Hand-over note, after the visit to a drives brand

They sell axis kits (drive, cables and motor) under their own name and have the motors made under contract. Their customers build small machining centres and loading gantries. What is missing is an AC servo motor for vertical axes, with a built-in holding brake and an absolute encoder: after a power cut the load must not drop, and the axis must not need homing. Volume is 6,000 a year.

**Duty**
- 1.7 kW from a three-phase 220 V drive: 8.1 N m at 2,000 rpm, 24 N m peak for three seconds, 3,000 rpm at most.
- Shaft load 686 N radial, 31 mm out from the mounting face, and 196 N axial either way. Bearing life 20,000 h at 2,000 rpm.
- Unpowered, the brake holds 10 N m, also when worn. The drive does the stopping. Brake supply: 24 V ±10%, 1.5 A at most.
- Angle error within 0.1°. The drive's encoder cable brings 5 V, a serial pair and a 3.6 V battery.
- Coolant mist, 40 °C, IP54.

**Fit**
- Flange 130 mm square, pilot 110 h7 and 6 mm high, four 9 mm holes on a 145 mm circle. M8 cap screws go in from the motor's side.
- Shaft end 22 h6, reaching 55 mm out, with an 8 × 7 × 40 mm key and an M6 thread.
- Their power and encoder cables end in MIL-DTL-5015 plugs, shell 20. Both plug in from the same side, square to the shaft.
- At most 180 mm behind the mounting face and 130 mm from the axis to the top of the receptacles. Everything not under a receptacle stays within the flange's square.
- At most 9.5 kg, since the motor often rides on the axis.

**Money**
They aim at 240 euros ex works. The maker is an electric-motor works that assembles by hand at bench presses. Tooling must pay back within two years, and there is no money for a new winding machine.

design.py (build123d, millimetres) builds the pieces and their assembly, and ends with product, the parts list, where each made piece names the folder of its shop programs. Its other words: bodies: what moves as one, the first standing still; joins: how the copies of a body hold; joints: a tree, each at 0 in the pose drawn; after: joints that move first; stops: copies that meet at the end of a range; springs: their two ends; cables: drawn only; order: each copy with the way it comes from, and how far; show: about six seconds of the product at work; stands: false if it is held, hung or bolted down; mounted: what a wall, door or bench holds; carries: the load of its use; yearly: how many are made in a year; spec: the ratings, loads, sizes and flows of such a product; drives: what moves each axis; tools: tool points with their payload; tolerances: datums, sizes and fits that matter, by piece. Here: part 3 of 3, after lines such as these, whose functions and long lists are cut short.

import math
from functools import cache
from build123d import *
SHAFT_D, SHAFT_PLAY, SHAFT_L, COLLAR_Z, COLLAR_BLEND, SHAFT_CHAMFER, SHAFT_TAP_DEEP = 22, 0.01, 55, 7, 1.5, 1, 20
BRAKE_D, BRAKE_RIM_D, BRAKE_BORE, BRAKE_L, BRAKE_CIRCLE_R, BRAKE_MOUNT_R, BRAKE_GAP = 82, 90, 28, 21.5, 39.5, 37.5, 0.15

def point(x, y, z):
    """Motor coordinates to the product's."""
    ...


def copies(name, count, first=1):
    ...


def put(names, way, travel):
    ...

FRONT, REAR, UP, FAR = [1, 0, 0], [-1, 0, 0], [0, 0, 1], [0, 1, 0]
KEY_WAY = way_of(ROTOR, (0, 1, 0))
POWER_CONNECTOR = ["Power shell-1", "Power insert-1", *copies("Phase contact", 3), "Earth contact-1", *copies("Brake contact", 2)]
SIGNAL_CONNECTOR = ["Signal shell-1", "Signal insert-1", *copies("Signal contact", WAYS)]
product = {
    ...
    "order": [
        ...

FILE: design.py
        put("@rear end", REAR, 45),  # a slip fit on bearing, brake and housing
        put(copies("Brake screw", 3), REAR, 35),  # the shaft turns the shut brake the last few degrees, until its threads meet the holes
        put(copies("Rear screw", 4), REAR, 45),
        put("Magnet holder-1", REAR, 20),
        put("Holder screw-1", REAR, 20),
        put("Sense magnet-1", REAR, 10),
        {"group": "encoder", "steps": [{"put": ["Encoder board-1"]}, put("Encoder socket-1", FRONT, 10)]},
        put("@encoder", REAR, 15),
        put(copies("Board screw", 4), REAR, 15),
        put("Encoder plug-1", FAR, 20),
        put("Encoder cover-1", REAR, 45),
        put(copies("Cover screw", 4), REAR, 50),
        put("Connector gasket-2", UP, 15),
        put(SIGNAL_CONNECTOR, UP, 25),
        put(copies("Signal screw", 4), UP, 35),
        put("Earth terminal-1", UP, 10),
        put("Earth washer-1", UP, 10),
        put("Earth screw-1", UP, 15),
        put("Block gasket-1", UP, 10),
        put("Power block-1", UP, 10),
        put("Connector gasket-1", UP, 10),
        put(POWER_CONNECTOR, UP, 15),
        put(copies("Block screw", 4), UP, 60),
        put("Shaft seal-1", FRONT, 65),
        put("Output key-1", KEY_WAY, 10),
    ],
    "show": [
        {"move": {"brake": BRAKE_GAP}, "seconds": 0.4},
        {"move": {"shaft": 180}, "seconds": 1},
        {"move": {"shaft": 90}, "seconds": 0.7},
        {"move": {"shaft": 1170}, "seconds": 2.2, "steady": True},
        {"move": {"shaft": 720}, "seconds": 1.3},
        {"move": {"brake": 0}, "seconds": 0.4},
    ],
    "carries": [{"on": ["Shaft-1"], "newtons": 686}],
    "stands": False,
    "mounted": ["Front shield-1"],
    "spec": {
        "size": [218.5, 130, 180],
        "grams": 8300,
        "volts": 220, "watts": 1700, "ip": 54,
        "mates": [["Front shield-1", "PCD 145"], ["Shaft-1", "M6"]],
        "loads": [{"on": "Shaft-1", "newtons": 196, "way": REAR, "at": point(0, 0, SHAFT_L)}, {"joint": "shaft", "newton_metres": 24}],
    },
}
